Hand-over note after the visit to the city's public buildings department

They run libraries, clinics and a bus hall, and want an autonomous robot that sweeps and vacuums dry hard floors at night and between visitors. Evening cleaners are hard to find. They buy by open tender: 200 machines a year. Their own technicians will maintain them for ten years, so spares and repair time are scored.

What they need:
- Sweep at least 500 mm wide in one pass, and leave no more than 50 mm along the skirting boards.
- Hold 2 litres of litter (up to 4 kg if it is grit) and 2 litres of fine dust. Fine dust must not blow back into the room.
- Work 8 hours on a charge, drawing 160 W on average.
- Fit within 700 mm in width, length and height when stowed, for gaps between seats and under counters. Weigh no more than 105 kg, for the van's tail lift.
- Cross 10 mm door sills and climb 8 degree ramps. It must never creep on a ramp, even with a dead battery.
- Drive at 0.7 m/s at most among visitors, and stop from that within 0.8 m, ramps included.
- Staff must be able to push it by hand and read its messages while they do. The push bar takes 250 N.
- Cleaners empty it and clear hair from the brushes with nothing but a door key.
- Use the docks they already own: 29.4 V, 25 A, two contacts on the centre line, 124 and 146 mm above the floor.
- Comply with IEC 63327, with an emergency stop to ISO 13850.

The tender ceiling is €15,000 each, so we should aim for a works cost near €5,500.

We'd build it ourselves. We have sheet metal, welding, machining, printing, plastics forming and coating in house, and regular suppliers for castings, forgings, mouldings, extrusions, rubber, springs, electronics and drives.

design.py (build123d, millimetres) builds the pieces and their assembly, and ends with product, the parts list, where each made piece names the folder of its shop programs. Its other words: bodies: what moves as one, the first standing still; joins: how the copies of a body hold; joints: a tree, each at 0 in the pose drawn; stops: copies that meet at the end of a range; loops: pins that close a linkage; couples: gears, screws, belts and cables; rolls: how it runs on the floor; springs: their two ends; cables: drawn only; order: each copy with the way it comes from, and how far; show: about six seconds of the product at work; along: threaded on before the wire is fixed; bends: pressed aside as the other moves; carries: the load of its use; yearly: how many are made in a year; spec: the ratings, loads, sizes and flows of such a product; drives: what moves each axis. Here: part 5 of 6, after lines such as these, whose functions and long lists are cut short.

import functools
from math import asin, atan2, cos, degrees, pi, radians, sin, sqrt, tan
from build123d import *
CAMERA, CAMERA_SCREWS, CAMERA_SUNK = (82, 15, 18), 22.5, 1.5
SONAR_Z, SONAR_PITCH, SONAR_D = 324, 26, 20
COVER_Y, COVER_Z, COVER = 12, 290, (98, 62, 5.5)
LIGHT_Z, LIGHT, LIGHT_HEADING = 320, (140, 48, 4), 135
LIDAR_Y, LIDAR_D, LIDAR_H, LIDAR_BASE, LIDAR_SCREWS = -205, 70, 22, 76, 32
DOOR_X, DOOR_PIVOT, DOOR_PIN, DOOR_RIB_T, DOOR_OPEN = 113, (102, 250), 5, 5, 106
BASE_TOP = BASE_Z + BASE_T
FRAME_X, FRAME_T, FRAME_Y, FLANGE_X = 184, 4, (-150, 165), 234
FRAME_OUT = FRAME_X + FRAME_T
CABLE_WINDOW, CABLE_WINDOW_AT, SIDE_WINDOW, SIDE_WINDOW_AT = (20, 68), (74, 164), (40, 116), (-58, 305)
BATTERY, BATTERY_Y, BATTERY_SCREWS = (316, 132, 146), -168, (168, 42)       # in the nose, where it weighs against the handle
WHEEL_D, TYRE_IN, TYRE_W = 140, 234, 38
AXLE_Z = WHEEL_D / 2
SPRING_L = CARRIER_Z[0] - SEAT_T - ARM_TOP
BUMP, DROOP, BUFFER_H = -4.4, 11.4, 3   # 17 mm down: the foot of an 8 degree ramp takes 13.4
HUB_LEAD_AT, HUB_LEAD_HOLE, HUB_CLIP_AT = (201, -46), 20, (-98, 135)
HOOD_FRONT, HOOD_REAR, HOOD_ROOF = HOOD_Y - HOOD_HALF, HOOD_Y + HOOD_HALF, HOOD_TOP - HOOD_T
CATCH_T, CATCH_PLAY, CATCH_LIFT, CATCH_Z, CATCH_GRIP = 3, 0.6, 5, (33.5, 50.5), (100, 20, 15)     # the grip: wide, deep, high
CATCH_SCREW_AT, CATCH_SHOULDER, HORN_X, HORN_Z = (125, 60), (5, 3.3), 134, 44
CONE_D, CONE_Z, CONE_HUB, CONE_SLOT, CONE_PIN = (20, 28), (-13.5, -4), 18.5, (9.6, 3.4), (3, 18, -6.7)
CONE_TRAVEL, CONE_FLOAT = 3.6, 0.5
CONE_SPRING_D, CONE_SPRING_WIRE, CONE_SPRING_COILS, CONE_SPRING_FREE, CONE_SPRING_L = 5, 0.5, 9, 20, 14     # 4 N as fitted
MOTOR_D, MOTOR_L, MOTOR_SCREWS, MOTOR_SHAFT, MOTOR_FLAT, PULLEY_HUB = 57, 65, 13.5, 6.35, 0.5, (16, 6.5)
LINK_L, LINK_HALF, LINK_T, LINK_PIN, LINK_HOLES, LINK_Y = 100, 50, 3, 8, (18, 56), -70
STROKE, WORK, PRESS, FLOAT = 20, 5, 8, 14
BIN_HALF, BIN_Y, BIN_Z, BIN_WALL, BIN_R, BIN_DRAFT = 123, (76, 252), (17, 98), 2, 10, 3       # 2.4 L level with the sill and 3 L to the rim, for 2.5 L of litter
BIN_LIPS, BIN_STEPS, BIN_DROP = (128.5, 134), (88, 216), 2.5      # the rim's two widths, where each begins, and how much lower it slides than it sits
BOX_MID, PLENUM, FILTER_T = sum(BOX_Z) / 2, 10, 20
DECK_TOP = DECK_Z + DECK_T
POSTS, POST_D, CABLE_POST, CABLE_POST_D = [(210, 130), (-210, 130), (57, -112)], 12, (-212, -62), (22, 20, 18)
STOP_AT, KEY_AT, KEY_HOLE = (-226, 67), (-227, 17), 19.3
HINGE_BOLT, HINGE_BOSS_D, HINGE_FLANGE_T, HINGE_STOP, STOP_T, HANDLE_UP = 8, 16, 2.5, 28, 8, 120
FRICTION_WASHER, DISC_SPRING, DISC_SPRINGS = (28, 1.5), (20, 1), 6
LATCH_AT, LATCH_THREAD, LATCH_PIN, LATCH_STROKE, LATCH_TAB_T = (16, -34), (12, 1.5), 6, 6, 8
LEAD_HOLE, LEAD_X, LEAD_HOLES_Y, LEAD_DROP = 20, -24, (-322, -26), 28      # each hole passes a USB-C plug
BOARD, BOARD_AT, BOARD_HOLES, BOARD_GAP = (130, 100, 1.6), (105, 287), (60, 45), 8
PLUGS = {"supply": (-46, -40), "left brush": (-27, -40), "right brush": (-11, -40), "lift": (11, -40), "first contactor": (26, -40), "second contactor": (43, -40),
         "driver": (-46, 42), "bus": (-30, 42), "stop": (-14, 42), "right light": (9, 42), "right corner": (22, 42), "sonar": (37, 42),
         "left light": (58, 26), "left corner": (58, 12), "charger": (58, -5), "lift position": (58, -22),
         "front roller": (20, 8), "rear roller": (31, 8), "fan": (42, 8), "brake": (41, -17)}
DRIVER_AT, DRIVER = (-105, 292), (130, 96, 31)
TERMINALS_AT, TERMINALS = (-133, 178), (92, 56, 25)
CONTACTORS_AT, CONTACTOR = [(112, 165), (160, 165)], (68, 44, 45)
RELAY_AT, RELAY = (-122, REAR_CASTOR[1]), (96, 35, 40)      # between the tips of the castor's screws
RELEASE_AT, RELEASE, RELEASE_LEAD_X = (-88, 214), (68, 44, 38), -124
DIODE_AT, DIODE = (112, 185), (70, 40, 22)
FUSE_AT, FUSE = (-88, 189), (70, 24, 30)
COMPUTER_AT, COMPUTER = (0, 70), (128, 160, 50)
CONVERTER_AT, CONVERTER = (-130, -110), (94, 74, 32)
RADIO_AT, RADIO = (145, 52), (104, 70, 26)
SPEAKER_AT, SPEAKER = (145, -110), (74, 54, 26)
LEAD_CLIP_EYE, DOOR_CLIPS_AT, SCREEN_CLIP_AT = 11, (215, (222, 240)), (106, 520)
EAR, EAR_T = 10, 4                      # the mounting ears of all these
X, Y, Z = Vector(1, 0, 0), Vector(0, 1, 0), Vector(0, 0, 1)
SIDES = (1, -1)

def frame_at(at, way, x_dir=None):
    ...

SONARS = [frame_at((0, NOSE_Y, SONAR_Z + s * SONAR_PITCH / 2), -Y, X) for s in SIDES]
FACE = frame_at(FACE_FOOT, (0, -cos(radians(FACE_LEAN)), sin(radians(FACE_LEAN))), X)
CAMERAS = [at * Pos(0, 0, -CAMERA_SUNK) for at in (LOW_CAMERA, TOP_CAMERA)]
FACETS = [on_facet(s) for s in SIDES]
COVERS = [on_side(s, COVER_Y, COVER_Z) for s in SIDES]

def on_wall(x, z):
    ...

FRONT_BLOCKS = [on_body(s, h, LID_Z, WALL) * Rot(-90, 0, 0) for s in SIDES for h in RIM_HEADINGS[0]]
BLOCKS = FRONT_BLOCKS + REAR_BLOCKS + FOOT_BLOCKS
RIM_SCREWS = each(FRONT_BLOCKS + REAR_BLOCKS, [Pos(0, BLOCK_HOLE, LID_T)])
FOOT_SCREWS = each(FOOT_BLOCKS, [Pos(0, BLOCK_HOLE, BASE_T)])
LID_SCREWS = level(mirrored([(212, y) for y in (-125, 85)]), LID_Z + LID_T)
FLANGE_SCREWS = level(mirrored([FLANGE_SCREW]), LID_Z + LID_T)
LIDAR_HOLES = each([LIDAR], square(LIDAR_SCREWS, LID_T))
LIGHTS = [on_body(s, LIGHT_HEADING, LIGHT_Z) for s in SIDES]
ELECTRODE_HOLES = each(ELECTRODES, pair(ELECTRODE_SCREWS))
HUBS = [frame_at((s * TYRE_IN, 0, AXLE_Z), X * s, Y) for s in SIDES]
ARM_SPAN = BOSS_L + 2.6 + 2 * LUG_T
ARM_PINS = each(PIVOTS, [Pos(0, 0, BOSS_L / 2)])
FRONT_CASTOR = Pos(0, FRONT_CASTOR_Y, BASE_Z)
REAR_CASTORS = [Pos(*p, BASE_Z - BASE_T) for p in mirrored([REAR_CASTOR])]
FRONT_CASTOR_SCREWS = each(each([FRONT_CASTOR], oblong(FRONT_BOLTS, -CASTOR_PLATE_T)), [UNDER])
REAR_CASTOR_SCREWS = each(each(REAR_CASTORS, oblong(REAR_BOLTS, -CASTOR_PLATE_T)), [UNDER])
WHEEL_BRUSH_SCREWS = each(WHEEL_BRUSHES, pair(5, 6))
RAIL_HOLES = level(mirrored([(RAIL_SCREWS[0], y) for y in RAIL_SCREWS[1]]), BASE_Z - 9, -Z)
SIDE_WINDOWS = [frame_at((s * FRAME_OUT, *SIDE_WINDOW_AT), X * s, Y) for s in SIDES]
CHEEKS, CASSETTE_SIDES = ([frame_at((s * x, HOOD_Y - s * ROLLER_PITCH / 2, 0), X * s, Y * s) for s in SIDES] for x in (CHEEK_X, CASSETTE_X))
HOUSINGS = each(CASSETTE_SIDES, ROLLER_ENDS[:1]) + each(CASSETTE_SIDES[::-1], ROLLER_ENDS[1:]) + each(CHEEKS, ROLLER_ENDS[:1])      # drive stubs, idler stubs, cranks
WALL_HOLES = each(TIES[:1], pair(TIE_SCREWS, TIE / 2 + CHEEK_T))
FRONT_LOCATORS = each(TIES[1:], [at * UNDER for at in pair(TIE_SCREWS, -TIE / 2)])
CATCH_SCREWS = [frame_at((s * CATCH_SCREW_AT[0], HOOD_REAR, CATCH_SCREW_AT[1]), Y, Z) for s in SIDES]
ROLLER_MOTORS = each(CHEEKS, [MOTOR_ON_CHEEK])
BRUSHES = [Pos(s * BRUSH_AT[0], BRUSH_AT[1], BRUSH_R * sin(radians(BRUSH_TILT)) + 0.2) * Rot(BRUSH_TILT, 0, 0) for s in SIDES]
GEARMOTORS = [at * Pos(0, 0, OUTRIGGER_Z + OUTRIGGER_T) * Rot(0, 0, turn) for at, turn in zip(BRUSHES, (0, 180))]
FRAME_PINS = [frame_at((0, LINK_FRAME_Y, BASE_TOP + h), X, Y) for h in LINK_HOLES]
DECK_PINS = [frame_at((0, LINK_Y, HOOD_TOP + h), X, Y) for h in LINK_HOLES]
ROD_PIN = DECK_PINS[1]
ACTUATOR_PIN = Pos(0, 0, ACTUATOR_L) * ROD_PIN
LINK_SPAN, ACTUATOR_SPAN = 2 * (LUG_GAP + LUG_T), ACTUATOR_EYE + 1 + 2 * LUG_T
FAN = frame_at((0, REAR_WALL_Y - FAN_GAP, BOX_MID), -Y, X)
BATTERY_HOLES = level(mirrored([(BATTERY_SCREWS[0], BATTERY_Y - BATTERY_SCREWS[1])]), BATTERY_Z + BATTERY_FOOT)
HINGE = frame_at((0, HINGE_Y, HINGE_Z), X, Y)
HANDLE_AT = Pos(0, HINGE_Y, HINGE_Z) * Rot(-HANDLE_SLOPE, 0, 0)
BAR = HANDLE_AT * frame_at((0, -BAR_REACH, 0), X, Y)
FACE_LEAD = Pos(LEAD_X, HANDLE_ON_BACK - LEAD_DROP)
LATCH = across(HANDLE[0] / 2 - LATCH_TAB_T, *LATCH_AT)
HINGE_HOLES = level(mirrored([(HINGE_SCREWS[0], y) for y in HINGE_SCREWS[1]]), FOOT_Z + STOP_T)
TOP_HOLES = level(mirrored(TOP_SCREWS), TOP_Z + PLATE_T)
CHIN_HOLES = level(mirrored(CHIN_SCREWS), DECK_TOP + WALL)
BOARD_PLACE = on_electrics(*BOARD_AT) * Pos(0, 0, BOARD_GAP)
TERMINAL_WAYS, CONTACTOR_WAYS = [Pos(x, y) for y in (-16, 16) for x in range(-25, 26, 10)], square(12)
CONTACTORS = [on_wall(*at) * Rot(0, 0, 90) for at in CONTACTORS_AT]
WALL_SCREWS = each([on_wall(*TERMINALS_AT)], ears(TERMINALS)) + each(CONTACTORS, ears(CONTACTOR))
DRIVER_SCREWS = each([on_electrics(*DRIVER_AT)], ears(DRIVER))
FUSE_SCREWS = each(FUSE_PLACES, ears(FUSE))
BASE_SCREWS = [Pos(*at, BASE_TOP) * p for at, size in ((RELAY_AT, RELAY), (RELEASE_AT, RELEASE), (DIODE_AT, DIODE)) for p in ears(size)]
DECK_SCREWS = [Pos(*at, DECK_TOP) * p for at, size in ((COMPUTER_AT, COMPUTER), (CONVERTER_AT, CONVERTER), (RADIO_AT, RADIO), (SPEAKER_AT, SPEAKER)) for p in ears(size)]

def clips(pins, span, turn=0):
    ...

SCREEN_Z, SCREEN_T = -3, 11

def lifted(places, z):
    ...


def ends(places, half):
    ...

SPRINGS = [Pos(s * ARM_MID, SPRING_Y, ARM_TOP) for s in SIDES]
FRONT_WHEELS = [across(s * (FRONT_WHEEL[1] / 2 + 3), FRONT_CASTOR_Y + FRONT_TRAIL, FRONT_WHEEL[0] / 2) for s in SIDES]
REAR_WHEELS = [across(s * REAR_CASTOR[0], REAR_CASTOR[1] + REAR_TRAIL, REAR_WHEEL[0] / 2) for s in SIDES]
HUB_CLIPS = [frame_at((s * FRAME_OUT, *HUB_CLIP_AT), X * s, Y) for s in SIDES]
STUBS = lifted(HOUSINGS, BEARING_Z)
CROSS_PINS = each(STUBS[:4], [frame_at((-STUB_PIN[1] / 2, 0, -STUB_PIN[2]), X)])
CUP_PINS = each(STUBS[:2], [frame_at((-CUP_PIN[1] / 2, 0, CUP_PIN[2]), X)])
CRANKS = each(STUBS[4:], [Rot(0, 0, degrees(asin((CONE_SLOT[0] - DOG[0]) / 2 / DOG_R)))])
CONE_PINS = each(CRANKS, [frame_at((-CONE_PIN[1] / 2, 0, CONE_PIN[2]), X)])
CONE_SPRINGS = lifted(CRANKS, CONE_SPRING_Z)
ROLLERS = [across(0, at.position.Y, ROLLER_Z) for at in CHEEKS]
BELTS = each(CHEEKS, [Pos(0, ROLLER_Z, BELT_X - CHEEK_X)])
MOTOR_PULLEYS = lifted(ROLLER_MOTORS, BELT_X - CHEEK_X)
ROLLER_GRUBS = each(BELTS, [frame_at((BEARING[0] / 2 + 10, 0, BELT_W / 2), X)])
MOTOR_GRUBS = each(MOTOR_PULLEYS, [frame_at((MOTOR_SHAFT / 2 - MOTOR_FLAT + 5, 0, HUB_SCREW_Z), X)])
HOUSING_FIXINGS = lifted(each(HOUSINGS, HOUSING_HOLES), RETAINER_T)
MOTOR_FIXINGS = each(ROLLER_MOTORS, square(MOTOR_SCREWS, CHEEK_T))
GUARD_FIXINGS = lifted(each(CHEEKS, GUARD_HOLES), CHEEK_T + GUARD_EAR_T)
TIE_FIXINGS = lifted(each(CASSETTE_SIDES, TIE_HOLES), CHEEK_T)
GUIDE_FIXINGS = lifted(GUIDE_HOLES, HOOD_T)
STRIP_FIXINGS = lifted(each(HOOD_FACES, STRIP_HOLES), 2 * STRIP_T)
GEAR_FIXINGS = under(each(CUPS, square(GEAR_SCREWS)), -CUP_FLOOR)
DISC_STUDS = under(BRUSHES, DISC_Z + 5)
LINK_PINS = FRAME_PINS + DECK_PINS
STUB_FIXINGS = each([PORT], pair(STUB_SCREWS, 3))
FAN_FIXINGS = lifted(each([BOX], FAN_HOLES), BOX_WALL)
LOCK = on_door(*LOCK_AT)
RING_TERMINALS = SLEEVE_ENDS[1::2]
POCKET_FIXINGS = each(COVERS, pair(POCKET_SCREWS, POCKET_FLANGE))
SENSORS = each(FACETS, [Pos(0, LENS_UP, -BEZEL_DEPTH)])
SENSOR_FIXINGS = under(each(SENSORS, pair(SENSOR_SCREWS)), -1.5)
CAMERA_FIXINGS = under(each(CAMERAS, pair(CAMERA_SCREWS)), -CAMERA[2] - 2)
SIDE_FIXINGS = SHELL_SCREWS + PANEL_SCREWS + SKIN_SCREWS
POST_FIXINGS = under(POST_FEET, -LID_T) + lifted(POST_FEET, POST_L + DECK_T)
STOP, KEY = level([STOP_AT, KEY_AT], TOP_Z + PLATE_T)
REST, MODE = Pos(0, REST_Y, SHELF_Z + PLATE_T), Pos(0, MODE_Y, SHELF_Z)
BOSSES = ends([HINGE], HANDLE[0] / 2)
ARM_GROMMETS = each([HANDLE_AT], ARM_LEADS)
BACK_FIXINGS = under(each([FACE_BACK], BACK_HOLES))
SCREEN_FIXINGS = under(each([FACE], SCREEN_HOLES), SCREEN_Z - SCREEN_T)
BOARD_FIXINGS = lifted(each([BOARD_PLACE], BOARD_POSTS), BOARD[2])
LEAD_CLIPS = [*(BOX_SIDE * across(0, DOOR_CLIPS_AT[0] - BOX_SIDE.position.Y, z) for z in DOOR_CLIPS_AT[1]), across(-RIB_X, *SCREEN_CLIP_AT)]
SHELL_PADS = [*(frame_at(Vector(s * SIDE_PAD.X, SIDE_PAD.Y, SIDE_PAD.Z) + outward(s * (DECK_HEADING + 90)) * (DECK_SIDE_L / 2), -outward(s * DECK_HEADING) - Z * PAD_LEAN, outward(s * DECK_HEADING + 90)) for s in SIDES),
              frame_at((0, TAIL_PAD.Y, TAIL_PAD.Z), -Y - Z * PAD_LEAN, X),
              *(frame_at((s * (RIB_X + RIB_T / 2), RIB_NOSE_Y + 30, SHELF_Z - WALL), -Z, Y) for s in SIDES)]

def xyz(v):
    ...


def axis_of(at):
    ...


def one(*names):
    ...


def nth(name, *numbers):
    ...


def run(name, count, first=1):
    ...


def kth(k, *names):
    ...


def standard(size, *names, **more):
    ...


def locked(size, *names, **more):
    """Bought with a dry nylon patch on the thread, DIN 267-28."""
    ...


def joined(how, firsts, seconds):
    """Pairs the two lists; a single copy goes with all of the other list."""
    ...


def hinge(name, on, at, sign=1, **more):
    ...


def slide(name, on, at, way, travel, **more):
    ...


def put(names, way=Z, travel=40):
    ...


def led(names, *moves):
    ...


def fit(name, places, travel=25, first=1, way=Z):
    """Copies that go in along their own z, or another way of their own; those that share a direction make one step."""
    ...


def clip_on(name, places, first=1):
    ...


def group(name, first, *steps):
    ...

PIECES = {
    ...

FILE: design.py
    **locked("ISO7380 M3x6", "Board screw", "Camera screw"),
    **locked("ISO7380 M3x8", "Strip screw"),
    **locked("ISO7380 M3x8", "Side screw", finish="blackened steel"),
    **locked("ISO7380 M3x12", "Gearmotor screw"),
    **locked("ISO7380 M4x8", "Housing screw", "Guard screw", "Unit screw", "Deck screw", "Cam screw"),
    **locked("ISO7380 M4x8", "Flange screw", finish="blackened steel"),
    **locked("ISO7380 M4x10", "Motor screw", "Stub screw", "Guide screw", "Base screw"),
    **locked("ISO7380 M4x10", "Top screw", "Rim screw", finish="stainless steel"),
    **locked("ISO7380 M4x12", "Wheel brush screw"),
    **locked("ISO7380 M4x16", "Rail screw", "Fan screw", "Foot screw"),
    **locked("ISO4762 M6x10", "Battery screw"),
    **locked("ISO4762 M6x12", "Front castor screw"),
    **locked("ISO4762 M6x16", "Hinge screw"),
    **locked("ISO4762 M6x20", "Rear castor screw", "Post screw"),
    **locked("ISO10642 M3x10", "Pocket screw", "Lidar screw"),
    **locked("ISO10642 M4x8", "Lid screw", finish="stainless steel"),
    **locked("ISO10642 M4x12", "Tie screw"),
    **locked("ISO4026 M3x5", "Motor set screw"),
    **locked("ISO4026 M4x10", "Roller set screw"),
    **locked("ISO4035 M14x1.5", "Axle nut"),
    **standard("ISO7380 M4x12", "Shelf screw", finish="stainless steel"),
    **standard("ISO4762 M8x120", "Hinge bolt"),
    **standard("ISO10642 M4x20", "Electrode screw", finish="stainless steel"),
    **standard("TAPPING 2.2x6.5", "Sensor screw"),
    **standard("TAPPING 2.9x9.5", "Face screw", "Screen screw"),
    **standard("ISO10511 M4", "Electrode nut", "Shelf nut"),
    **standard("ISO7040 M5", "Rest nut"),
    **standard("ISO7040 M8", "Hinge nut"),
    **standard("ISO7089 M4", "Chin washer", "Electrode washer"),
    **standard("ISO7089 M8", "Hinge washer"),
    **standard("ISO4035 M12x1", "Mode switch nut"),
    **standard("DIN6799 6", "Link clip", "Rod clip", "Actuator clip"),
    **standard("DIN6799 8", "Arm clip", "Stub clip"),
    **standard("ISO2338 4x24", "Cross pin"),
    **standard("ISO2338 3x8", "Dog pin"),
    **standard("ISO2338 3x18", "Crank pin"),
    **standard("ISO2338 3x28", "Cup pin"),
    **standard("ISO2338 5x16", "Lower door pin"),
    **standard("ISO2338 5x10", "Upper door pin"),
    **standard("INSERT M4x8", "Box insert", "Guide insert"),
    **standard("STANDOFF M3x12", "Standoff"),
    **standard("NYLON M5", "Door washer"),
    **standard("MAGNET 6x2", "Magnet"),
    **standard("FOOT 10x3", "Buffer"),
}

HANDS, ROWS = list(enumerate(("left", "right"), 1)), list(enumerate(("front", "rear"), 1))
ROLLER_NAMES, SKINS, CARRIERS = one("Brush roller", "Mop roller"), one("Left skin", "Right skin"), one("Left skin carrier", "Right skin carrier")
SIDE_PLATES, BULKHEADS, OUTRIGGERS = one("Left side plate", "Right side plate"), one("Front bulkhead", "Rear bulkhead"), one("Left outrigger", "Right outrigger")

STUB_NAMES, GUIDES, RAILS = run("Drive stub", 2) + run("Idler stub", 2) + run("Crank", 2), one("Left guide", "Right guide"), one("Left rail", "Right rail")

BODIES = {
    "frame": one("Base plate"),
    **{f"{hand} arm": kth(k, "Suspension arm", "Arm boss", "Hub stator", "Hub winding", "Hub brake", "Axle nut") + run("Arm bush", 2, 2 * k - 1) + run("Hub bearing", 2, 2 * k - 1) for k, hand in HANDS},
    **{f"{hand} wheel": kth(k, "Hub rotor", "Brake disc", "Tyre", "Hub cap") for k, hand in HANDS},
    "front swivel": one("Front castor fork") + run("Front castor nut", 2),
    **{f"{hand} front castor": kth(k, "Front castor wheel") for k, hand in HANDS},
    **{f"{hand} swivel": kth(k, "Rear castor fork") + run("Rear castor nut", 2, 2 * k - 1) for k, hand in HANDS},
    **{f"{hand} rear castor": kth(k, "Rear castor wheel") for k, hand in HANDS},
    "lower link": ["Lift link-1"] + nth("Link bush", 1, 2, 5, 6),
    "upper link": ["Lift link-2"] + nth("Link bush", 3, 4, 7, 8),
    "actuator": one("Lift actuator"),
    "lift": one("Lift actuator rod"),
    "deck": one("Hood", "Deflector", "Front flap", "Deck skirt", "Cassette wall") + OUTRIGGERS + GUIDES + nth("Lift lug", 3, 4) + ["Link pin-3", "Rod pin-1"] + run("Link clip", 2, 5) + run("Rod clip", 2)
    + run("Bearing housing", 6) + run("Bearing retainer", 6) + run("Housing screw", 18) + run("Bearing outer ring", 12) + run("Guide insert", 6) + run("Guide screw", 4) + run("Cassette screw", 4) + run("Locating pin", 4) + run("Catch screw", 2)
    + run("Motor screw", 8) + run("Guard screw", 4) + run("Strip screw", 6) + run("Gearmotor screw", 8)
    + [copy for k in (1, 2) for copy in kth(k, "Cheek", "Cassette side", "Tie bar", "Tie screw", "Outrigger gusset", "Roller motor", "Belt", "Belt guard", "Skirt strip", "Brush gearmotor", "Motor cup")],
    **{f"{row} roller": [ROLLER_NAMES[k - 1]] + kth(k, "Drive stub", "Idler stub", "Drive cup", "Cup pin", "Crank", "Roller pulley", "Roller set screw") + nth("Stub clip", k, k + 2) + nth("Cross pin", k, k + 2)
       + run("Dog pin", 2, 2 * k - 1) + [copy for first in (2 * k - 1, 2 * k + 3, 2 * k + 7) for copy in run("Bearing inner ring", 2, first)] for k, row in ROWS},
    **{f"{row} cone": kth(k, "Drive cone", "Crank pin") for k, row in ROWS},
    "catch": one("Cassette catch"),
    **{f"{row} rotor": kth(k, "Roller motor rotor", "Motor pulley", "Motor set screw") for k, row in ROWS},
    **{f"{hand} brush": kth(k, "Brush gearmotor shaft", "Brush disc", "Bristle ring", "Disc stud") for k, hand in HANDS},
    "fan": one("Fan impeller"),
    "door": one("Door", "Lock barrel", "Lock nut", "Electrode block", "Electrode backing") + run("Door rib", 2) + run("Electrode", 2) + run("Ring terminal", 2)
    + [copy for k in range(1, 5) for copy in kth(k, "Electrode screw", "Electrode sleeve", "Electrode washer", "Electrode nut")],
    "lock": one("Lock plug", "Lock cam", "Cam screw"),
    "bin": one("Bin", "Bin grip", "Mouth seal"),
    **{f"{hand} cover": kth(k, "Side cover") + run("Magnet", 2, 2 * k - 1) for k, hand in HANDS},
    "handle": one("Handle arm", "Handlebar", "Latch tab", "Latch body", "Face back", "Face grommet", "Face bezel", "Screen") + run("Hinge boss", 2) + run("Arm grommet", 2) + run("Grip", 2) + run("Screen screw", 4) + run("Face screw", 6),
    "latch": one("Latch pin"),
}

JOINS = [
    *joined("weld", one("Base plate"), SIDE_PLATES + BULKHEADS + run("Lift lug", 2) + run("Arm lug", 4)),
    *[[plate, other, "weld"] for plate in SIDE_PLATES for other in BULKHEADS + one("Battery shelf", "Electrics wall")],
    *joined("weld", SIDE_PLATES, CARRIERS),
    *joined("weld", one("Front bulkhead"), run("Actuator lug", 2) + one("Battery shelf")),
    *joined("weld", one("Hood"), run("Cheek", 2) + OUTRIGGERS + nth("Lift lug", 3, 4) + one("Deflector")),
    *joined("weld", run("Outrigger gusset", 2) * 2, OUTRIGGERS + run("Cheek", 2)),
    *joined("weld", one("Deck floor"), run("Deck upright", 4) + run("Deck rib", 2) + one("Hinge brace", "Hinge stop")),
    *[pair_ for name in ("Top frame", "Deck rib") for pair_ in joined("weld", run(name, 2), run("Deck upright", 4))],
    *joined("weld", run("Top frame", 2), run("Deck rib", 2)),
    *[[plate, rib, "weld"] for plate in one("Hinge brace", "Hinge stop", "Hinge seat") for rib in run("Deck rib", 2)],
    *joined("weld", one("Hinge seat"), one("Hinge brace", "Hinge stop")),
    *joined("weld", one("Hinge foot"), run("Hinge lug", 2)),
    *joined("weld", one("Handle arm"), run("Hinge boss", 2) + one("Handlebar", "Face back", "Latch tab")),
    *joined("weld", one("Door"), run("Door rib", 2)),
    *joined("weld", run("Suspension arm", 2), run("Arm boss", 2)),
    *joined("press", run("Arm boss", 2), run("Arm bush", 4)),
    *joined("press", nth("Lift link", 1, 2, 1, 2), run("Link bush", 8)),
    *joined("press", one("Handlebar"), run("Grip", 2)),
    *joined("press", run("Bearing housing", 6), run("Bearing outer ring", 12)),
    *joined("press", STUB_NAMES, run("Bearing inner ring", 12)),
    *joined("press", STUB_NAMES[:4] + run("Drive cone", 2), run("Cross pin", 4) + run("Crank pin", 2)),
    *joined("press", STUB_NAMES[:2] + run("Drive cup", 2), run("Cup pin", 2) * 2), *joined("press", run("Drive cup", 2), run("Dog pin", 4)),
    *joined("press", one("Electrics wall"), run("Standoff", 6)), *joined("press", one("Rear bulkhead"), run("Fan spacer", 4)),
    *joined("press", one("Base plate", "Lid"), one("Lower door pin", "Upper door pin")),
    *joined("press", CARRIERS, run("Spring seat", 2)),
    *joined("press", one("Dust box"), run("Box insert", 2)), *joined("press", GUIDES, run("Guide insert", 4)), *joined("press", GUIDES, nth("Guide insert", 5, 6)),      # knurled, and set with heat
    *joined("press", one("Dust box"), one("Filter", "Dust bag")),      # pushed in by hand, and suction seats them
    *joined("rests", one("Actuator pin"), run("Actuator lug", 2)),
    *joined("snap", run("Hub rotor", 2), run("Hub cap", 2)),
    *joined("snap", run("Disc stud", 2), run("Brush disc", 2)),
    *joined("clamp", one("Hose"), run("Hose clip", 2)),
    *joined("press", one("Hose"), one("Suction stub", "Dust box")),
    *joined("glue", one("Base plate"), run("Buffer", 4) + one("Bin seal", "Hood seal")),
    *joined("glue", one("Bin", "Box lid", "Fan", "Rear bulkhead", "Bin", "Chin"), one("Mouth seal", "Box seal", "Silencer", "Fan ring", "Bin grip", "Top camera bezel")),
    *joined("glue", ["Silencer-1"], ["Silencer-2"]),
    *joined("glue", run("Hinge lug", 2), run("Friction washer", 2)),
    *joined("glue", SIDE_PLATES, run("Cable clip", 2)), *joined("glue", one("Dust box", "Dust box") + ["Deck rib-2"], run("Lead clip", 3)),
    *joined("glue", one("Upper shell"), run("Shell pad", 5) + one("Edge trim")),
    *joined("glue", run("Brush disc", 2), run("Bristle ring", 2)),
    *joined("glue", one("Front shell"), run("Shell block", 6) + run("Corner bezel", 2) + one("Camera bezel", "Sonar")),
    *joined("glue", SKINS, run("Shell block", 6, 7)), *joined("glue", SKINS, run("Shell block", 4, 13)),
    *joined("glue", SKINS * 2, run("Light strip", 2) + run("Light lens", 2)),
    *joined("glue", run("Side cover", 2), run("Magnet", 4)),
]

JOINTS = [
    *[hinge(f"{hand} arm", "frame", at, -s, range=[BUMP, DROOP]) for (k, hand), s, at in zip(HANDS, SIDES, ARM_PINS)],
    *[hinge(f"{hand} wheel", f"{hand} arm", at, s) for (k, hand), s, at in zip(HANDS, SIDES, lifted(HUBS, TYRE_W / 2))],
    hinge("front swivel", "frame", FRONT_CASTOR * Pos(0, 0, -14)),
    *[hinge(f"{hand} front castor", "front swivel", at) for (k, hand), at in zip(HANDS, FRONT_WHEELS)],
    *[hinge(f"{hand} swivel", "frame", at) for (k, hand), at in zip(HANDS, lifted(REAR_CASTORS, -14))],
    *[hinge(f"{hand} rear castor", f"{hand} swivel", at) for (k, hand), at in zip(HANDS, REAR_WHEELS)],
    hinge("lower link", "frame", FRAME_PINS[0]),
    hinge("upper link", "frame", FRAME_PINS[1]),
    hinge("deck", "lower link", DECK_PINS[0]),
    hinge("actuator", "frame", ACTUATOR_PIN),      # the pin also rises in its slots when the deck meets a step
    slide("lift", "actuator", ROD_PIN.position, Z, STROKE, range=[-PRESS, STROKE]),
    *[hinge(f"{row} roller", "deck", at, s) for (k, row), s, at in zip(ROWS, SIDES, ROLLERS)],
    *[slide(f"{row} cone", f"{row} roller", (at * Pos(0, 0, CONE_PIN[2])).position, axis_of(at), CONE_TRAVEL) for (k, row), at in zip(ROWS, CRANKS)],
    slide("catch", "deck", (0, HOOD_REAR, CATCH_SCREW_AT[1]), Z, CATCH_LIFT, holds_by="hand"),
    *[hinge(f"{row} rotor", "deck", at) for (k, row), at in zip(ROWS, ROLLER_MOTORS)],
    *[hinge(f"{hand} brush", "deck", at, -s) for (k, hand), s, at in zip(HANDS, SIDES, GEARMOTORS)],
    hinge("fan", "frame", FAN),
    hinge("door", "frame", Pos(*DOOR_PIVOT, BASE_TOP), -1, range=[0, DOOR_OPEN], after={"lock": 90}, holds_by="hand"),
    hinge("lock", "door", LOCK, -1, range=[0, 90], holds_by=one("Lock barrel", "Lock plug")),
    slide("bin", "frame", (0, BIN_STEPS[1], BIN_Z[1]), Y, BIN_Y[1] - BIN_Y[0] + 20, after={"lock": 90, "door": DOOR_OPEN}, comes_out=True),
    *[slide(f"{hand} cover", "frame", at.position, axis_of(at), 60, loose=True, holds_by=kth(2 * k, "Magnet", "Pocket screw")) for (k, hand), at in zip(HANDS, COVERS)],
    hinge("handle", "frame", HINGE, -1, range=[0, HANDLE_UP], holds_by=one("Friction washer", "Hinge boss")),      # the nut is set to 18 N m of friction; the handle's weight gives 12 at most
    slide("latch", "handle", (HANDLE_AT * LATCH).position, X, LATCH_STROKE, after={"handle": HANDLE_UP}, holds_by=one("Latch body", "Latch pin")),
]


def lead(d, finish, *way):
    """A cable along corners, each bent at 3.7 diameters. A body's name says what carries the points after it."""
    body, corners, through = "frame", [], []
    for item in way:
        if isinstance(item, str):
            body = item
        else:
            corners.append((body, item.position if isinstance(item, Location) else Vector(item)))
    ways = [(b - a).normalized() for (_, a), (_, b) in zip(corners, corners[1:])]
    for (body, here), a, b in zip(corners, ways[:1] + ways, ways + ways[-1:]):
        back = 3.7 * d * tan(radians(a.get_angle(b) / 2))
        through += [[body, xyz(here - a * back), xyz(a)], [body, xyz(here + b * back), xyz(b)]] if back > 0.5 else [[body, xyz(here), xyz(b)]]
    return {"d": d, "finish": finish, "through": through}


def out_of(at, reach):
    """An end of a cable, and its first corner straight out from there."""
    return at, at * Pos(0, 0, reach)


def plug(name, reach):
    return out_of(BOARD_PLACE * Pos(*PLUGS[name], BOARD[2]), reach)


def terminal(k, reach):
    return out_of(on_wall(*TERMINALS_AT) * TERMINAL_WAYS[k] * Pos(0, 0, TERMINALS[2] - 1), reach)


def contact(n, k, reach):
    return out_of(CONTACTORS[n] * CONTACTOR_WAYS[k] * Pos(0, 0, CONTACTOR[2] - 1), reach)


def from_plug(name, y):
    """A plug of the board, and the corner straight out from it at a depth."""
    return plug(name, BOARD_PLACE.position.Y - BOARD[2] - y)


def through_wall(s, z, behind, before, dx=0):
    """Forward through a grommet of the front bulkhead."""
    return [(s * CABLE_WINDOW_AT[0] + dx, y, z) for y in (behind, before)]


def over_lugs(name, y, z):
    """From a plug of the board across to the window in the right side plate."""
    return *from_plug(name, y), (BOARD_AT[0] + PLUGS[name][0] - 18, y, z), (-FRAME_X + 14, y, z)


def to_middle(y, z):
    """Across the board, and back through the middle window of its wall."""
    return (22, y, z), (22, 0, z)


def riser(dx, dy, low, high):
    """Up through the thick post."""
    return [(CABLE_POST[0] + dx, CABLE_POST[1] + dy, z) for z in (low, high)]


def camera_lead(k):
    return out_of(CAMERAS[k] * frame_at((CAMERA[0] / 2 - 1, 0, 4.5 - CAMERA[2]), X), 25)


def hub_lead(s, hand, *way):
    """It flexes between the axle and its clip, and then climbs to the window in the side plate."""
    clip_x, (clip_y, clip_z) = s * (FRAME_OUT + LEAD_CLIP_EYE), HUB_CLIP_AT
    return lead(6, LEAD, f"{hand} arm", (s * 206, 0, AXLE_Z), (s * 183, 0, AXLE_Z), "frame", (s * 183, HUB_LEAD_AT[1], AXLE_Z), (s * 214, HUB_LEAD_AT[1], 130), (clip_x, clip_y + 18, clip_z),
                (clip_x, -146, clip_z), (s * 195, -146, 240), (s * 195, -100, 240), (s * 224, -50, 262), *way)


def pack_lead(s, d):
    """From the pack's plug to the fuse on that side."""
    at, high = FUSE_AT
    return lead(d, LIVE, (s * PACK_X, BATTERY_Y + 8, 312), (s * 204, BATTERY_Y + 8, 312), (s * 212, at - 4, 290), (s * 212, at - 4, high + FUSE[0] / 2 - EAR - 1))


def dock_lead(k, *way):
    """It climbs the door's hinge line, inside the sweep of the heel, so the door only twists it; a clip holds it at the top."""
    start, clip, x, y = RING_TERMINALS[k] * Pos(-16, 0, 3), LEAD_CLIPS[k] * Pos(0, 0, LEAD_CLIP_EYE), DOOR_PIVOT[0] - 1.5, DOOR_PIVOT[1] - 2.3 * SIDES[k]
    return lead(4, (LEAD, LIVE)[k], "door", start, (x, y, start.position.Z), "frame", (x, y, clip.position.Z), clip * Pos(10, 0), clip * Pos(-22, 0), *way)


def release_lead(finish, y, z, *way):
    """Back over the rear roller's motor, through the rear bulkhead, and down to the release switch."""
    x = RELEASE_AT[0] - 16
    return lead(4, finish, *way, (RELEASE_LEAD_X, 150, z), (x, y, z), (x, y, BASE_TOP + RELEASE[2]))


def light_lead(s, *way):
    return lead(3.5, SIGNAL, *way, (s * 228, -20, LIGHT_Z + 6), (s * 228, 120, LIGHT_Z), *out_of(LIGHTS[(1 - s) // 2], -24)[::-1])


def corner_lead(s, *way):
    return lead(3.5, SIGNAL, *way, (s * 228, -140, 260), (s * 222, -182, 200), *out_of(SENSORS[(1 - s) // 2] * Pos(0, 4, -10), -16)[::-1])


def motor_end(k, u):
    return "deck", *out_of(ROLLER_MOTORS[k] * Pos(u, 12, -MOTOR_L), -18), "frame"


def brush_lead(k, *way):
    """From a gearmotor back through the left grommet of the bulkhead, and up to the board."""
    y, z = -52 - 6 * k, 141 + 9 * k
    return lead(4, LEAD, "deck", *out_of(GEARMOTORS[k] * Pos(-85, 4, 30.5), 22), "frame", *way, *through_wall(1, z, y, -150, 4)[::-1], (CABLE_WINDOW_AT[0] + 4, y, 212), *from_plug(f"{HANDS[k][1]} brush", y)[::-1])


LIVE, LEAD, SIGNAL = "#c0281e rubber", "black rubber", "grey rubber"
PACK_X, COMPUTER_Y, ACTUATOR_SIDE = BATTERY[0] / 2 + 14, COMPUTER_AT[1] - COMPUTER[1] / 2, (14.8, LINK_Y - 10)
BLOCK_ENDS = [TERMINALS_AT[0] + s * (TERMINALS[0] / 2 - EAR - 1) for s in SIDES]
DRIVER_ENDS, DRIVER_FOOT = [DRIVER_AT[0] + s * (DRIVER[0] / 2 - EAR - 1) for s in SIDES], DRIVER_AT[1] - DRIVER[1] / 2
FUSE_BACK, DIODE_TOP, RELAY_TOP = FUSE_AT[0] + FUSE[1] / 2, BASE_TOP + DIODE[2], BASE_TOP + RELAY[2]
SCREEN_CLIP = LEAD_CLIPS[2] * Pos(0, 0, LEAD_CLIP_EYE)

CABLES = [
    # Pack, main switch, contactors and wheels
    pack_lead(-1, 6),
    lead(6, LIVE, (-206, FUSE_BACK, 177), (-206, -56, 177), (-233, 22, 190), (-233, 22, COVER_Z - 20)),
    lead(6, LIVE, (-216, 2, COVER_Z - 20), (-216, 2, 230), (-224, -70, 230), (-224, -117, 230), (-222, -117, 162), (BLOCK_ENDS[1], -117, 162)),
    lead(6, LEAD, (-PACK_X, BATTERY_Y + 8, 284), (-204, BATTERY_Y + 8, 284), (-212, -128, 228), (-212, -120, 173), (BLOCK_ENDS[1], -120, 173)),
    lead(6, LIVE, *terminal(7, 70), *contact(0, 0, 50)[::-1]),
    lead(6, LIVE, *contact(0, 1, 26), *contact(1, 1, 26)[::-1]),
    lead(6, LIVE, *terminal(0, 82), *contact(1, 2, 62)[::-1]),
    lead(5, LIVE, *terminal(10, 20), *through_wall(-1, 189, -40, -144)[::-1], (-74, -40, DRIVER_FOOT)),
    lead(5, LEAD, *terminal(4, 20), *through_wall(-1, 162, -66, -144)[::-1], (-92, -46, 200), (-92, -46, DRIVER_FOOT)),
    hub_lead(1, "left", (171, -54, 260), (138, -44, 216), (100, -38, 216), (-62, -38, 216), (-62, -38, DRIVER_FOOT)),
    hub_lead(-1, "right", (DRIVER_ENDS[1], -50, 262)),
    # Brake
    lead(8, LEAD, (-134, -40, DRIVER_FOOT), (-134, -40, 208), (-134, RELAY_AT[1], 208), (-134, RELAY_AT[1], RELAY_TOP)),
    lead(8, LEAD, (-148, RELAY_AT[1] + RELAY[1] / 2, 126), (-148, RELEASE_AT[1], 126), (RELEASE_AT[0] - RELEASE[0] / 2 + EAR + 1, RELEASE_AT[1], 126)),
    lead(3.5, SIGNAL, *from_plug("brake", -48), *to_middle(-48, 280), (-146, 90, 224), (-146, RELAY_AT[1], 224), (-146, RELAY_AT[1], RELAY_TOP)),
    release_lead(LEAD, RELEASE_AT[1], 216, (RELEASE_LEAD_X, -40, DRIVER_FOOT), (RELEASE_LEAD_X, -40, 216)),
    release_lead(LIVE, RELEASE_AT[1] - 12, 208, *terminal(9, 34), *through_wall(-1, 182.5, -86, -158, -4)[::-1], (RELEASE_LEAD_X, -62, 208)),
    # The board's supply, the coils and the driver's bus
    lead(5, LEAD, *from_plug("supply", -54), (59, -50, 204), (-40, -46, 204), *through_wall(-1, 176, -52, -117), (BLOCK_ENDS[0], -117, 176)),
    lead(3.5, SIGNAL, *from_plug("first contactor", -64), *through_wall(1, 180, -64, -122, 2), (CONTACTORS_AT[0][0] - CONTACTOR[1] / 2, -122, 180)),
    lead(3.5, SIGNAL, *from_plug("second contactor", -70), *through_wall(1, 190, -70, -108), (84, -122, 202), (CONTACTORS_AT[1][0], -122, 202), (CONTACTORS_AT[1][0], -122, CONTACTORS_AT[1][1] + CONTACTOR[0] / 2 - EAR - 1)),
    lead(3.5, SIGNAL, *from_plug("driver", -48), (DRIVER_ENDS[0], -48, BOARD_AT[1] + PLUGS["driver"][1])),
    # Rollers, fan, side brushes and lift
    lead(4, LEAD, *motor_end(0, 0), *through_wall(1, 160, -90, -150, -4), (60, -192, 136), (-122, -192, 140), *terminal(2, 40)[::-1]),
    lead(4, LEAD, *motor_end(1, 0), *through_wall(-1, 141, -50, -169), *terminal(3, 45)[::-1]),
    lead(5, LEAD, (0, 62, BOX_MID - 28), (0, 62, 195), (-66, -10, 190), *through_wall(-1, 152, -50, -117, 2), (BLOCK_ENDS[0], -117, 154)),
    lead(3.5, SIGNAL, *motor_end(0, 12), (50, -4, 210), (50, 0, 290), *to_middle(-48, 290)[::-1], *from_plug("front roller", -48)[::-1]),
    lead(3.5, SIGNAL, *motor_end(1, -12), (-40, 40, 215), (10, 30, 300), *to_middle(-54, 300)[::-1], *from_plug("rear roller", -54)[::-1]),
    lead(3.5, SIGNAL, (12, 62, BOX_MID + 25), (12, 62, 310), *to_middle(-60, 310)[::-1], *from_plug("fan", -60)[::-1]),
    brush_lead(0, (90, -176, 141)),
    brush_lead(1, (-90, -226, 146), (70, -226, 146)),
    lead(4, LEAD, *from_plug("lift", -82), (60, ACTUATOR_SIDE[1], 262), "actuator", (*ACTUATOR_SIDE, 262)),
    lead(3.5, SIGNAL, *from_plug("lift position", -84), (60, ACTUATOR_SIDE[1], 274), "actuator", (*ACTUATOR_SIDE, 274)),
    # Sensors and lights
    lead(3.5, SIGNAL, *from_plug("sonar", -80), (166, -80, 340), (166, -124, 340), (166, -150, 368), (70, -252, 368), (0, -248, SONAR_Z + SONAR_PITCH / 2), SONARS[0] * Pos(0, 0, -16)),
    corner_lead(1, *from_plug("left corner", -68), (228, -68, 299)),
    corner_lead(-1, *over_lugs("right corner", -72, 347), (-232, -74, 335)),
    light_lead(1, *from_plug("left light", -50), (228, -50, 313)),
    light_lead(-1, *over_lugs("right light", -48, 347), (-228, -46, 335)),
    # Charging
    pack_lead(1, 5),
    lead(5, LIVE, (206, FUSE_BACK, 177), (206, -56, 177), (206, 84, 177), (132, 104, 177), (132, DIODE_AT[1], 177), (132, DIODE_AT[1], DIODE_TOP)),
    lead(5, LEAD, (228, COVER_Y - 5, COVER_Z - 13), (228, COVER_Y - 5, 232), (221, -90, 232), (212, -128, 236), (204, BATTERY_Y + 8, 284), (PACK_X, BATTERY_Y + 8, 284)),
    lead(5, LIVE, (232, COVER_Y + 5, COVER_Z - 13), (232, COVER_Y + 5, 200), (214, 96, 190), (124, 112, 190), (120, DIODE_AT[1] + 10, 190), (120, DIODE_AT[1] + 10, DIODE_TOP)),
    dock_lead(0, (150, 170, 240), (226, 130, COVER_Z - 5), (226, COVER_Y + 13, COVER_Z - 5)),
    dock_lead(1, (104, DIODE_AT[1] - 10, 200), (104, DIODE_AT[1] - 10, DIODE_TOP)),
    lead(3.5, SIGNAL, *from_plug("charger", -50), (226, -50, COVER_Z - 5), (226, COVER_Y - 13, COVER_Z - 5)),
    # To the upper deck
    lead(5, LEAD, *terminal(6, 40), (-218, -165, 194), (-228, -120, 245), (-228, -60, 290), *riser(0, 5.5, 322, 484), *out_of(Pos(-135, -95, DECK_TOP + CONVERTER[2]), 32)[::-1]),
    lead(3.5, SIGNAL, *over_lugs("bus", -55, 355), *riser(5, 1.5, 355, 462), (-22, -45, 462), (-22, COMPUTER_Y, 462)),
    lead(4, SIGNAL, *over_lugs("stop", -63, 347), *riser(-5, 1.5, 347, 515), (-180, -30, 525), (-180, KEY_AT[1], 525), *out_of(KEY * Pos(0, 0, -30), -37)[::-1]),
    lead(4, SIGNAL, *out_of(KEY * Pos(0, 5, -30), -30), *out_of(STOP * Pos(0, 0, -42), -18)[::-1]),
    lead(4, SIGNAL, (-LIDAR_BASE / 2, -182, 370), (-165, -182, 368), (-203, -152, 356), *riser(3, -4.5, 356, 439), (-40, -64, 439), (-40, COMPUTER_Y, 439)),
    lead(4, SIGNAL, *camera_lead(0), (65, -248, 140), (-75, -252, 200), (-75, -250, 367), (-168, -194, 367), (-215, -140, 347), *riser(-3, -4.5, 347, 450), (-8, -66, 450), (-8, COMPUTER_Y, 450)),
    lead(4, SIGNAL, *camera_lead(1), (65, -70, 440), (28, -45, 440), (28, COMPUTER_Y, 440)),
    lead(4, LEAD, (CONVERTER_AT[0] + CONVERTER[0] / 2 - EAR - 1, -100, 433), (10, -100, 433), (10, COMPUTER_Y, 433)),
    lead(4, SIGNAL, (COMPUTER[0] / 2 - EAR - 1, 28, 435), (RADIO_AT[0] - RADIO[0] / 2 + EAR + 1, 28, 435)),
    lead(3.5, SIGNAL, (45, COMPUTER_Y, 431), (45, -35, 431), (SPEAKER_AT[0], -35, 431), (SPEAKER_AT[0], SPEAKER_AT[1] + SPEAKER[1] / 2, 431)),
    lead(3.5, SIGNAL, *out_of(MODE * Pos(0, 0, -36), -25), *out_of(Pos(0, 95, DECK_TOP + COMPUTER[2]), 20)[::-1]),
    # The screen's lead lies in a loop before its clip, and the raised handle draws 70 mm out of that.
    lead(4, SIGNAL, "handle", *out_of(FACE * FACE_LEAD * Pos(0, 0, SCREEN_Z - SCREEN_T), -31), ARM_GROMMETS[0] * Pos(0, 12, 15), ARM_GROMMETS[0] * Pos(0, -12, -17), *[ARM_GROMMETS[1] * Pos(0, 0, z) for z in (-17, 3)],
         "frame", ARM_GROMMETS[1] * Pos(0, 0, 34), (LEAD_X, 40, SCREEN_CLIP_AT[1]), SCREEN_CLIP * Pos(-66, 0), SCREEN_CLIP * Pos(30, 0), (-40, 136, DECK_TOP + COMPUTER[2])),
]


def roller_end(k):
    """Steps that put a housing with its bearings, the shaft in them and its half of the coupling into its plate. A cup goes on last, over the retainer."""
    out, shaft, cup = axis_of(HOUSINGS[k - 1]), STUB_NAMES[k - 1], []
    steps = [*(put(kth(n, "Bearing outer ring", "Bearing inner ring"), out, 20) for n in (2 * k - 1, 2 * k)), put([shaft], -out)]
    if k > 2:
        steps += clip_on("Stub clip", [STUBS[k - 1]], k - 2)
    else:
        cup = [group(f"cup {k}", kth(k, "Drive cup"), put(run("Dog pin", 2, 2 * k - 1), out, 10)), put([f"@cup {k}"], out, 10), *fit("Cup pin", [CUP_PINS[k - 1]], 30, k)]
    if k > 4:
        steps += [put(kth(k - 4, "Cone spring"), -out, 20), put(kth(k - 4, "Drive cone"), -out, 10), *fit("Crank pin", [CONE_PINS[k - 5]], 20, k - 4)]
    else:
        steps += fit("Cross pin", [CROSS_PINS[k - 1]], 25, k)
    return [group(f"roller end {k}", kth(k, "Bearing housing"), *steps), put([f"@roller end {k}"], out, 45), put(kth(k, "Bearing retainer"), out, 20),
            *fit("Housing screw", HOUSING_FIXINGS[3 * k - 3:3 * k], first=3 * k - 2), *cup]


ORDER = [
    {"put": one("Base plate")},
    group("frame box", SIDE_PLATES[:1], put(BULKHEADS + one("Electrics wall"), -X), put(one("Battery shelf"), -X), put(SIDE_PLATES[1:], -X), put(CARRIERS[:1], X), put(CARRIERS[1:], -X), put(run("Actuator lug", 2), Y, 20)),
    put(run("Lift lug", 2)), put(["@frame box"]), put(run("Arm lug", 4), -Z),
    put(run("Standoff", 6) + run("Fan spacer", 4), Y, 14),
    put(one("Lower door pin")), put(one("Door washer")),
    put(run("Buffer", 4) + one("Bin seal"), -Z), put(one("Hood seal"), -Y, 15), put(RAILS, -Z), *fit("Rail screw", RAIL_HOLES),
    put(one("Front castor plate", "Front castor fork") + run("Front castor wheel", 2) + run("Front castor nut", 2), -Z), *fit("Front castor screw", FRONT_CASTOR_SCREWS, 14),
    put(run("Castor spacer", 2), -Z),
    *[put(kth(k, "Rear castor plate", "Rear castor fork", "Rear castor wheel") + run("Rear castor nut", 2, 2 * k - 1), -Z) for k, hand in HANDS], *fit("Rear castor screw", REAR_CASTOR_SCREWS, 22),
    put(run("Spring seat", 2), -Z, 10), put(run("Suspension spring", 2), -Z, 80),
    *[step for (k, hand), s in zip(HANDS, SIDES) for step in (
        group(f"{hand} suspension", kth(k, "Suspension arm"), put(kth(k, "Arm boss"), -X * s), *fit("Arm bush", ends([ARM_PINS[k - 1]], 0), 15, 2 * k - 1)),
        put([f"@{hand} suspension"], -Z, 70), put(kth(k, "Arm pin"), X * s, 70),
        *clip_on("Arm clip", clips([ARM_PINS[k - 1]], ARM_SPAN, 90), 2 * k - 1),
        put(kth(k, "Hub stator", "Hub winding", "Hub brake", "Brake disc", "Hub rotor", "Tyre") + run("Hub bearing", 2, 2 * k - 1), X * s, 70), put(kth(k, "Axle nut"), -X * s, 12), put(kth(k, "Hub cap"), X * s))],
    put(run("Wheel brush", 2)), *fit("Wheel brush screw", WHEEL_BRUSH_SCREWS), put(run("Hub grommet", 2), travel=15), put(run("Wall grommet", 2), -Y, 10), *fit("Cable clip", HUB_CLIPS, 15),
    *fit("Side grommet", SIDE_WINDOWS, 10), put(one("Lift actuator", "Lift actuator rod"), -Z, 230), put(one("Actuator pin"), -X),

    group("brush deck", one("Hood"), *fit("Cheek", CHEEKS), put(OUTRIGGERS, -Y), put(run("Outrigger gusset", 2) + one("Deflector"), -Z), put(nth("Lift lug", 3, 4)),
          *[step for k, hand in HANDS for step in (group(f"{hand} guide", [GUIDES[k - 1]], put(run("Guide insert", 2, 2 * k - 1), Z, 10), put(kth(4 + k, "Guide insert"), Y, 10), put(kth(k, "Locating pin"), Y, 10)),
                                                  put([f"@{hand} guide"], -Z, 100))],
          *fit("Guide screw", GUIDE_FIXINGS), *roller_end(5), *roller_end(6),
          *[led(kth(k, "Roller motor", "Roller motor rotor"), axis_of(at) * -25, Z * 70) for k, at in enumerate(CHEEKS, 1)], *fit("Motor screw", MOTOR_FIXINGS),
          *fit("Roller pulley", BELTS), *fit("Motor pulley", MOTOR_PULLEYS), *fit("Roller set screw", ROLLER_GRUBS, 20), *fit("Motor set screw", MOTOR_GRUBS, 8),
          {"put": run("Belt", 2), "in_place": "wound"}, *fit("Belt guard", CHEEKS), *fit("Guard screw", GUARD_FIXINGS),
          put(one("Front flap"), -Y, 10), put(one("Skirt strip"), -Y, 10), *fit("Strip screw", STRIP_FIXINGS[:3], 10),
          *[put(kth(k, "Brush gearmotor", "Brush gearmotor shaft"), axis_of(at)) for k, at in enumerate(BRUSHES, 1)],
          *fit("Motor cup", BRUSHES, 30, way=-Z), *fit("Gearmotor screw", GEAR_FIXINGS),
          *fit("Disc stud", DISC_STUDS, 30), *fit("Brush disc", BRUSHES, 35, way=-Z), *fit("Bristle ring", BRUSHES, 20, way=-Z)),
    put(["@brush deck"], -Z, 190),
    *[group(f"link {k}", kth(k, "Lift link"), put(nth("Link bush", 2 * k - 1, 2 * k + 3), X, 8), put(nth("Link bush", 2 * k, 2 * k + 4), -X, 8)) for k in (1, 2)],
    put(["@link 2"], -Y, 150), put(["@link 1"], -Y, 150), put(run("Link pin", 3) + one("Rod pin"), -X, 340),
    *clip_on("Link clip", clips(LINK_PINS[:3], LINK_SPAN)), *clip_on("Rod clip", clips([ROD_PIN], LINK_SPAN)), *clip_on("Actuator clip", clips([ACTUATOR_PIN], ACTUATOR_SPAN)),

    put(one("Brake relay", "Release switch", "Dock diode")), *fit("Base screw", BASE_SCREWS),
    put(one("Suction stub")), *fit("Stub screw", STUB_FIXINGS), put(one("Hose")), put(run("Hose clip", 2)),
    group("filter box", one("Dust box"), put(run("Box insert", 2), Y), *fit("Lead clip", LEAD_CLIPS[:2], 15)), put(["@filter box"], travel=250),
    put(one("Fan ring"), -Y, 10), group("quiet fan", one("Fan", "Fan impeller"), *[put(kth(k, "Silencer"), -Y, 80) for k in (1, 2)]), led(["@quiet fan"], -Y * 2, Z * 200), *fit("Fan screw", FAN_FIXINGS),
    put(one("Filter"), Y, 110), led(one("Dust bag"), Z * 9, Y * 110),
    group("sealed lid", one("Box lid"), put(one("Box seal"), -Y)), put(["@sealed lid"], Y), put(run("Thumb screw", 2), Y),
    put(one("Terminal block") + run("Contactor", 2), -Y), put(one("Wheel driver", "Control board"), -Y, 120), put(one("Charge fuse"), X, 20), put(one("Fuse holder"), -X, 20), *fit("Unit screw", WALL_SCREWS + DRIVER_SCREWS + FUSE_SCREWS, 12), *fit("Board screw", BOARD_FIXINGS),
    put(one("Battery"), -Y, 150), *fit("Battery screw", BATTERY_HOLES),

    *[group(f"{hand} side", kth(k, "Cassette side"), *roller_end(k), *roller_end(5 - k)) for k, hand in HANDS],
    group("cassette", one("Cassette wall"), put(["Tie bar-1"], -Y), *fit("Tie screw", WALL_HOLES), put(one("Deck skirt"), Y, 10), put(["Skirt strip-2"], Y, 10), *fit("Strip screw", STRIP_FIXINGS[3:], 10, 4),
          put(["@right side"], -X), put(["Tie bar-2"], X), *fit("Cassette screw", TIE_FIXINGS[2:], first=3), put(ROLLER_NAMES, X), put(["@left side"], X), *fit("Cassette screw", TIE_FIXINGS[:2]),
          *fit("Locating pin", FRONT_LOCATORS, 10, 3)),
    {**put(["@cassette"], Y, 360), "aside": {copy: xyz(axis_of(at) * CONE_TRAVEL) for k, at in enumerate(CRANKS, 1) for copy in kth(k, "Drive cone", "Crank pin")}},
    led(one("Cassette catch"), Z * CATCH_LIFT, Y * 220), *fit("Catch screw", CATCH_SCREWS, 10),
    group("bin with grip", one("Bin"), put(one("Bin grip"), Y), put(one("Mouth seal"), -Y)), put(["@bin with grip"], Y, 200),
    group("rear door", one("Door"), put(run("Door rib", 2), -Y), put(one("Lock barrel", "Lock plug"), Y), put(one("Lock nut"), -Y), put(one("Lock cam"), -Y), put(one("Cam screw"), -Y),
          put(one("Electrode block"), Y), put(run("Electrode", 2), Y), put(one("Electrode backing"), -Y), *fit("Electrode screw", ELECTRODE_HOLES),
          *[put(run(name, count), -Y, 20) for name, count in (("Electrode sleeve", 4), ("Ring terminal", 2), ("Electrode washer", 4), ("Electrode nut", 4))]),
    led(["@rear door"], Z * 8, Y * 60),
    group("nose", one("Front shell"), *fit("Shell block", FRONT_BLOCKS),
          *fit("Corner bezel", FACETS), *fit("Corner sensor", FACETS, 15, way=-Z), *fit("Sensor screw", SENSOR_FIXINGS, 10),
          *fit("Camera bezel", CAMERAS[:1], 30), *fit("Depth camera", CAMERAS[:1]), *fit("Camera screw", CAMERA_FIXINGS[:2], 10), put(one("Sonar"), -Y)),
    put(["@nose"], -Y, 260), *fit("Side panel", COVERS),
    *[step for (k, hand), s in zip(HANDS, SIDES) for step in (
        group(f"{hand} quarter", [SKINS[k - 1]], *[step for first, count in ((4 + 3 * k, 3), (11 + 2 * k, 2)) for step in fit("Shell block", BLOCKS[first - 1:first - 1 + count], 15, first)],
              *fit("Light strip", [LIGHTS[k - 1]], 15, k), *fit("Light lens", [LIGHTS[k - 1]], 15, k)),
        put([f"@{hand} quarter"], Vector(s, 0.5).normalized(), 80),
        group(f"{hand} pocket", kth(k, "Service pocket"), put(one(("Charge socket", "Main switch")[k - 1]), -axis_of(COVERS[k - 1]), 30), put(kth(k, "Panel nut"), axis_of(COVERS[k - 1]), 30)),
        put([f"@{hand} pocket"], axis_of(COVERS[k - 1]), 70), *fit("Pocket screw", POCKET_FIXINGS[2 * k - 2:2 * k], first=2 * k - 1),
        group(f"{hand} cover", kth(k, "Side cover"), put(run("Magnet", 2, 2 * k - 1), -axis_of(COVERS[k - 1]))), put([f"@{hand} cover"], axis_of(COVERS[k - 1])))],
    *fit("Side screw", SIDE_FIXINGS), *fit("Foot screw", FOOT_SCREWS),
    group("top lid", one("Lid"), put(one("Upper door pin")), put(one("Lidar"), -Z), *fit("Lidar screw", LIDAR_HOLES), put(run("Post", 3) + one("Cable post")), *fit("Post screw", POST_FIXINGS[:3])),
    put(["@top lid"]), *fit("Lid screw", LID_SCREWS), *fit("Rim screw", RIM_SCREWS), *fit("Flange screw", FLANGE_SCREWS),

    group("deck frame", one("Deck floor"), put(run("Deck upright", 4)), put(run("Deck rib", 2)), put(one("Hinge brace", "Hinge stop")), put(one("Hinge seat"), travel=90), put(run("Top frame", 2)),
          *fit("Lead clip", LEAD_CLIPS[2:], 15, 3), put(one("Computer", "Converter", "Speaker")), put(one("Radio")), *fit("Deck screw", DECK_SCREWS),
          group("camera chin", one("Chin"), *fit("Top camera bezel", CAMERAS[1:], 30), *fit("Depth camera", CAMERAS[1:], 25, 2), *fit("Camera screw", CAMERA_FIXINGS[2:], 10, 3)),
          put(["@camera chin"]), put(run("Chin washer", 4)), *fit("Deck screw", CHIN_HOLES, first=len(DECK_SCREWS) + 1)),
    put(["@deck frame"]), *fit("Post screw", POST_FIXINGS[3:], first=4),
    group("hood of the deck", one("Upper shell"), *fit("Shell pad", SHELL_PADS, 10), put(one("Edge trim"), Y, 10), put(one("Shelf plate", "Mode switch")), put(run("Shelf screw", 4) + one("Handle rest")), put(run("Shelf nut", 4) + one("Rest nut", "Mode switch nut"), -Z)),
    put(["@hood of the deck"], travel=180),
    group("handle with face", one("Handle arm"), put(one("Handlebar"), X, 290), put(one("Face back"), axis_of(FACE)), *fit("Hinge boss", BOSSES, 45), put(one("Latch tab"), -Z),
          put(one("Latch body", "Latch pin"), -X, 20), *fit("Grip", ends([BAR], 0), 100), put(one("Face grommet"), axis_of(FACE), 10), *fit("Arm grommet", ARM_GROMMETS, 10),
          group("face", one("Face bezel"), put(one("Screen"), -axis_of(FACE)), *fit("Screen screw", SCREEN_FIXINGS)), put(["@face"], axis_of(FACE)), *fit("Face screw", BACK_FIXINGS, 12)),
    group("sprung bolt", one("Hinge bolt"), *[put(kth(k, "Disc spring"), -X, 125) for k in range(DISC_SPRINGS, 0, -1)]),
    group("hinged handle", one("Hinge foot"), put(run("Hinge lug", 2)), *fit("Friction washer", BOSSES, 10, way=-Z), put(["@handle with face"], -Y, 100),
          put(["@sprung bolt"], X, 125), put(one("Hinge washer"), -X, 20), put(one("Hinge nut"), -X, 20)),
    put(["@hinged handle"], travel=150), *fit("Hinge screw", HINGE_HOLES, 90),
    group("switch plate", one("Top plate"), put(one("Stop button", "Key switch"), travel=50), put(["Panel nut-3", "Lock nut-2"], -Z, 50)),
    led(["@switch plate"], Z * 50, Y * 100), *fit("Top screw", TOP_HOLES),
]


def sweep(seconds, **moves):
    turns = {"left brush": 540, "right brush": 540, "front roller": 1080, "rear roller": 1080, "fan": 2160}
    return {"move": {**{joint: degrees_ * seconds for joint, degrees_ in turns.items()}, **moves}, "seconds": 1.5, "steady": True}


product = {
    "name": "Autonomous commercial floor sweeper robot",
    "yearly": 200,
    "pieces": PIECES,
    "bodies": BODIES,
    "joins": JOINS,
    "joints": JOINTS,
    "stops": [*[{"joint": f"{hand} arm", "at": at, "between": [f"Suspension arm-{k}", f"Buffer-{2 * k - n}"]} for k, hand in HANDS for at, n in ((BUMP, 1), (DROOP, 0))],
              *[{"joint": f"{row} cone", "at": at, "between": kth(k, "Crank pin", "Crank")} for k, row in ROWS for at in (0, CONE_TRAVEL)],
              *[{"joint": "catch", "at": at, "between": one("Cassette catch", "Catch screw")} for at in (0, CATCH_LIFT)],
              {"joint": "handle", "at": 0, "between": one("Handle arm", "Handle rest")}, {"joint": "handle", "at": HANDLE_UP, "between": one("Handle arm", "Hinge stop")},
              {"joint": "latch", "at": LATCH_STROKE, "between": one("Latch pin", "Latch body")}, {"joint": "bin", "at": 0, "between": one("Bin", "Left rail")}, {"joint": "door", "at": 0, "between": one("Door", "Base plate")}],
    "loops": [{"between": [other, "deck"], "at": xyz(ROD_PIN.position), "axis": xyz(X)} for other in ("upper link", "lift")],
    "couples": [{"follows": f"{row} rotor", "drive": f"{row} roller", "between": kth(k, "Motor pulley", "Roller pulley"), "belt": f"Belt-{k}"} for k, row in ROWS],
    "springs": [*[{"copy": f"Suspension spring-{k}", "from": [f"{hand} arm", xyz(at.position)], "to": ["frame", xyz(at.position + Z * SPRING_L)]} for (k, hand), at in zip(HANDS, SPRINGS)],
                *[{"copy": f"Cone spring-{k}", "from": [f"{row} cone", xyz(at.position)], "to": [f"{row} roller", xyz(at.position + axis_of(at) * CONE_SPRING_L)]} for (k, row), at in zip(ROWS, CONE_SPRINGS)]],
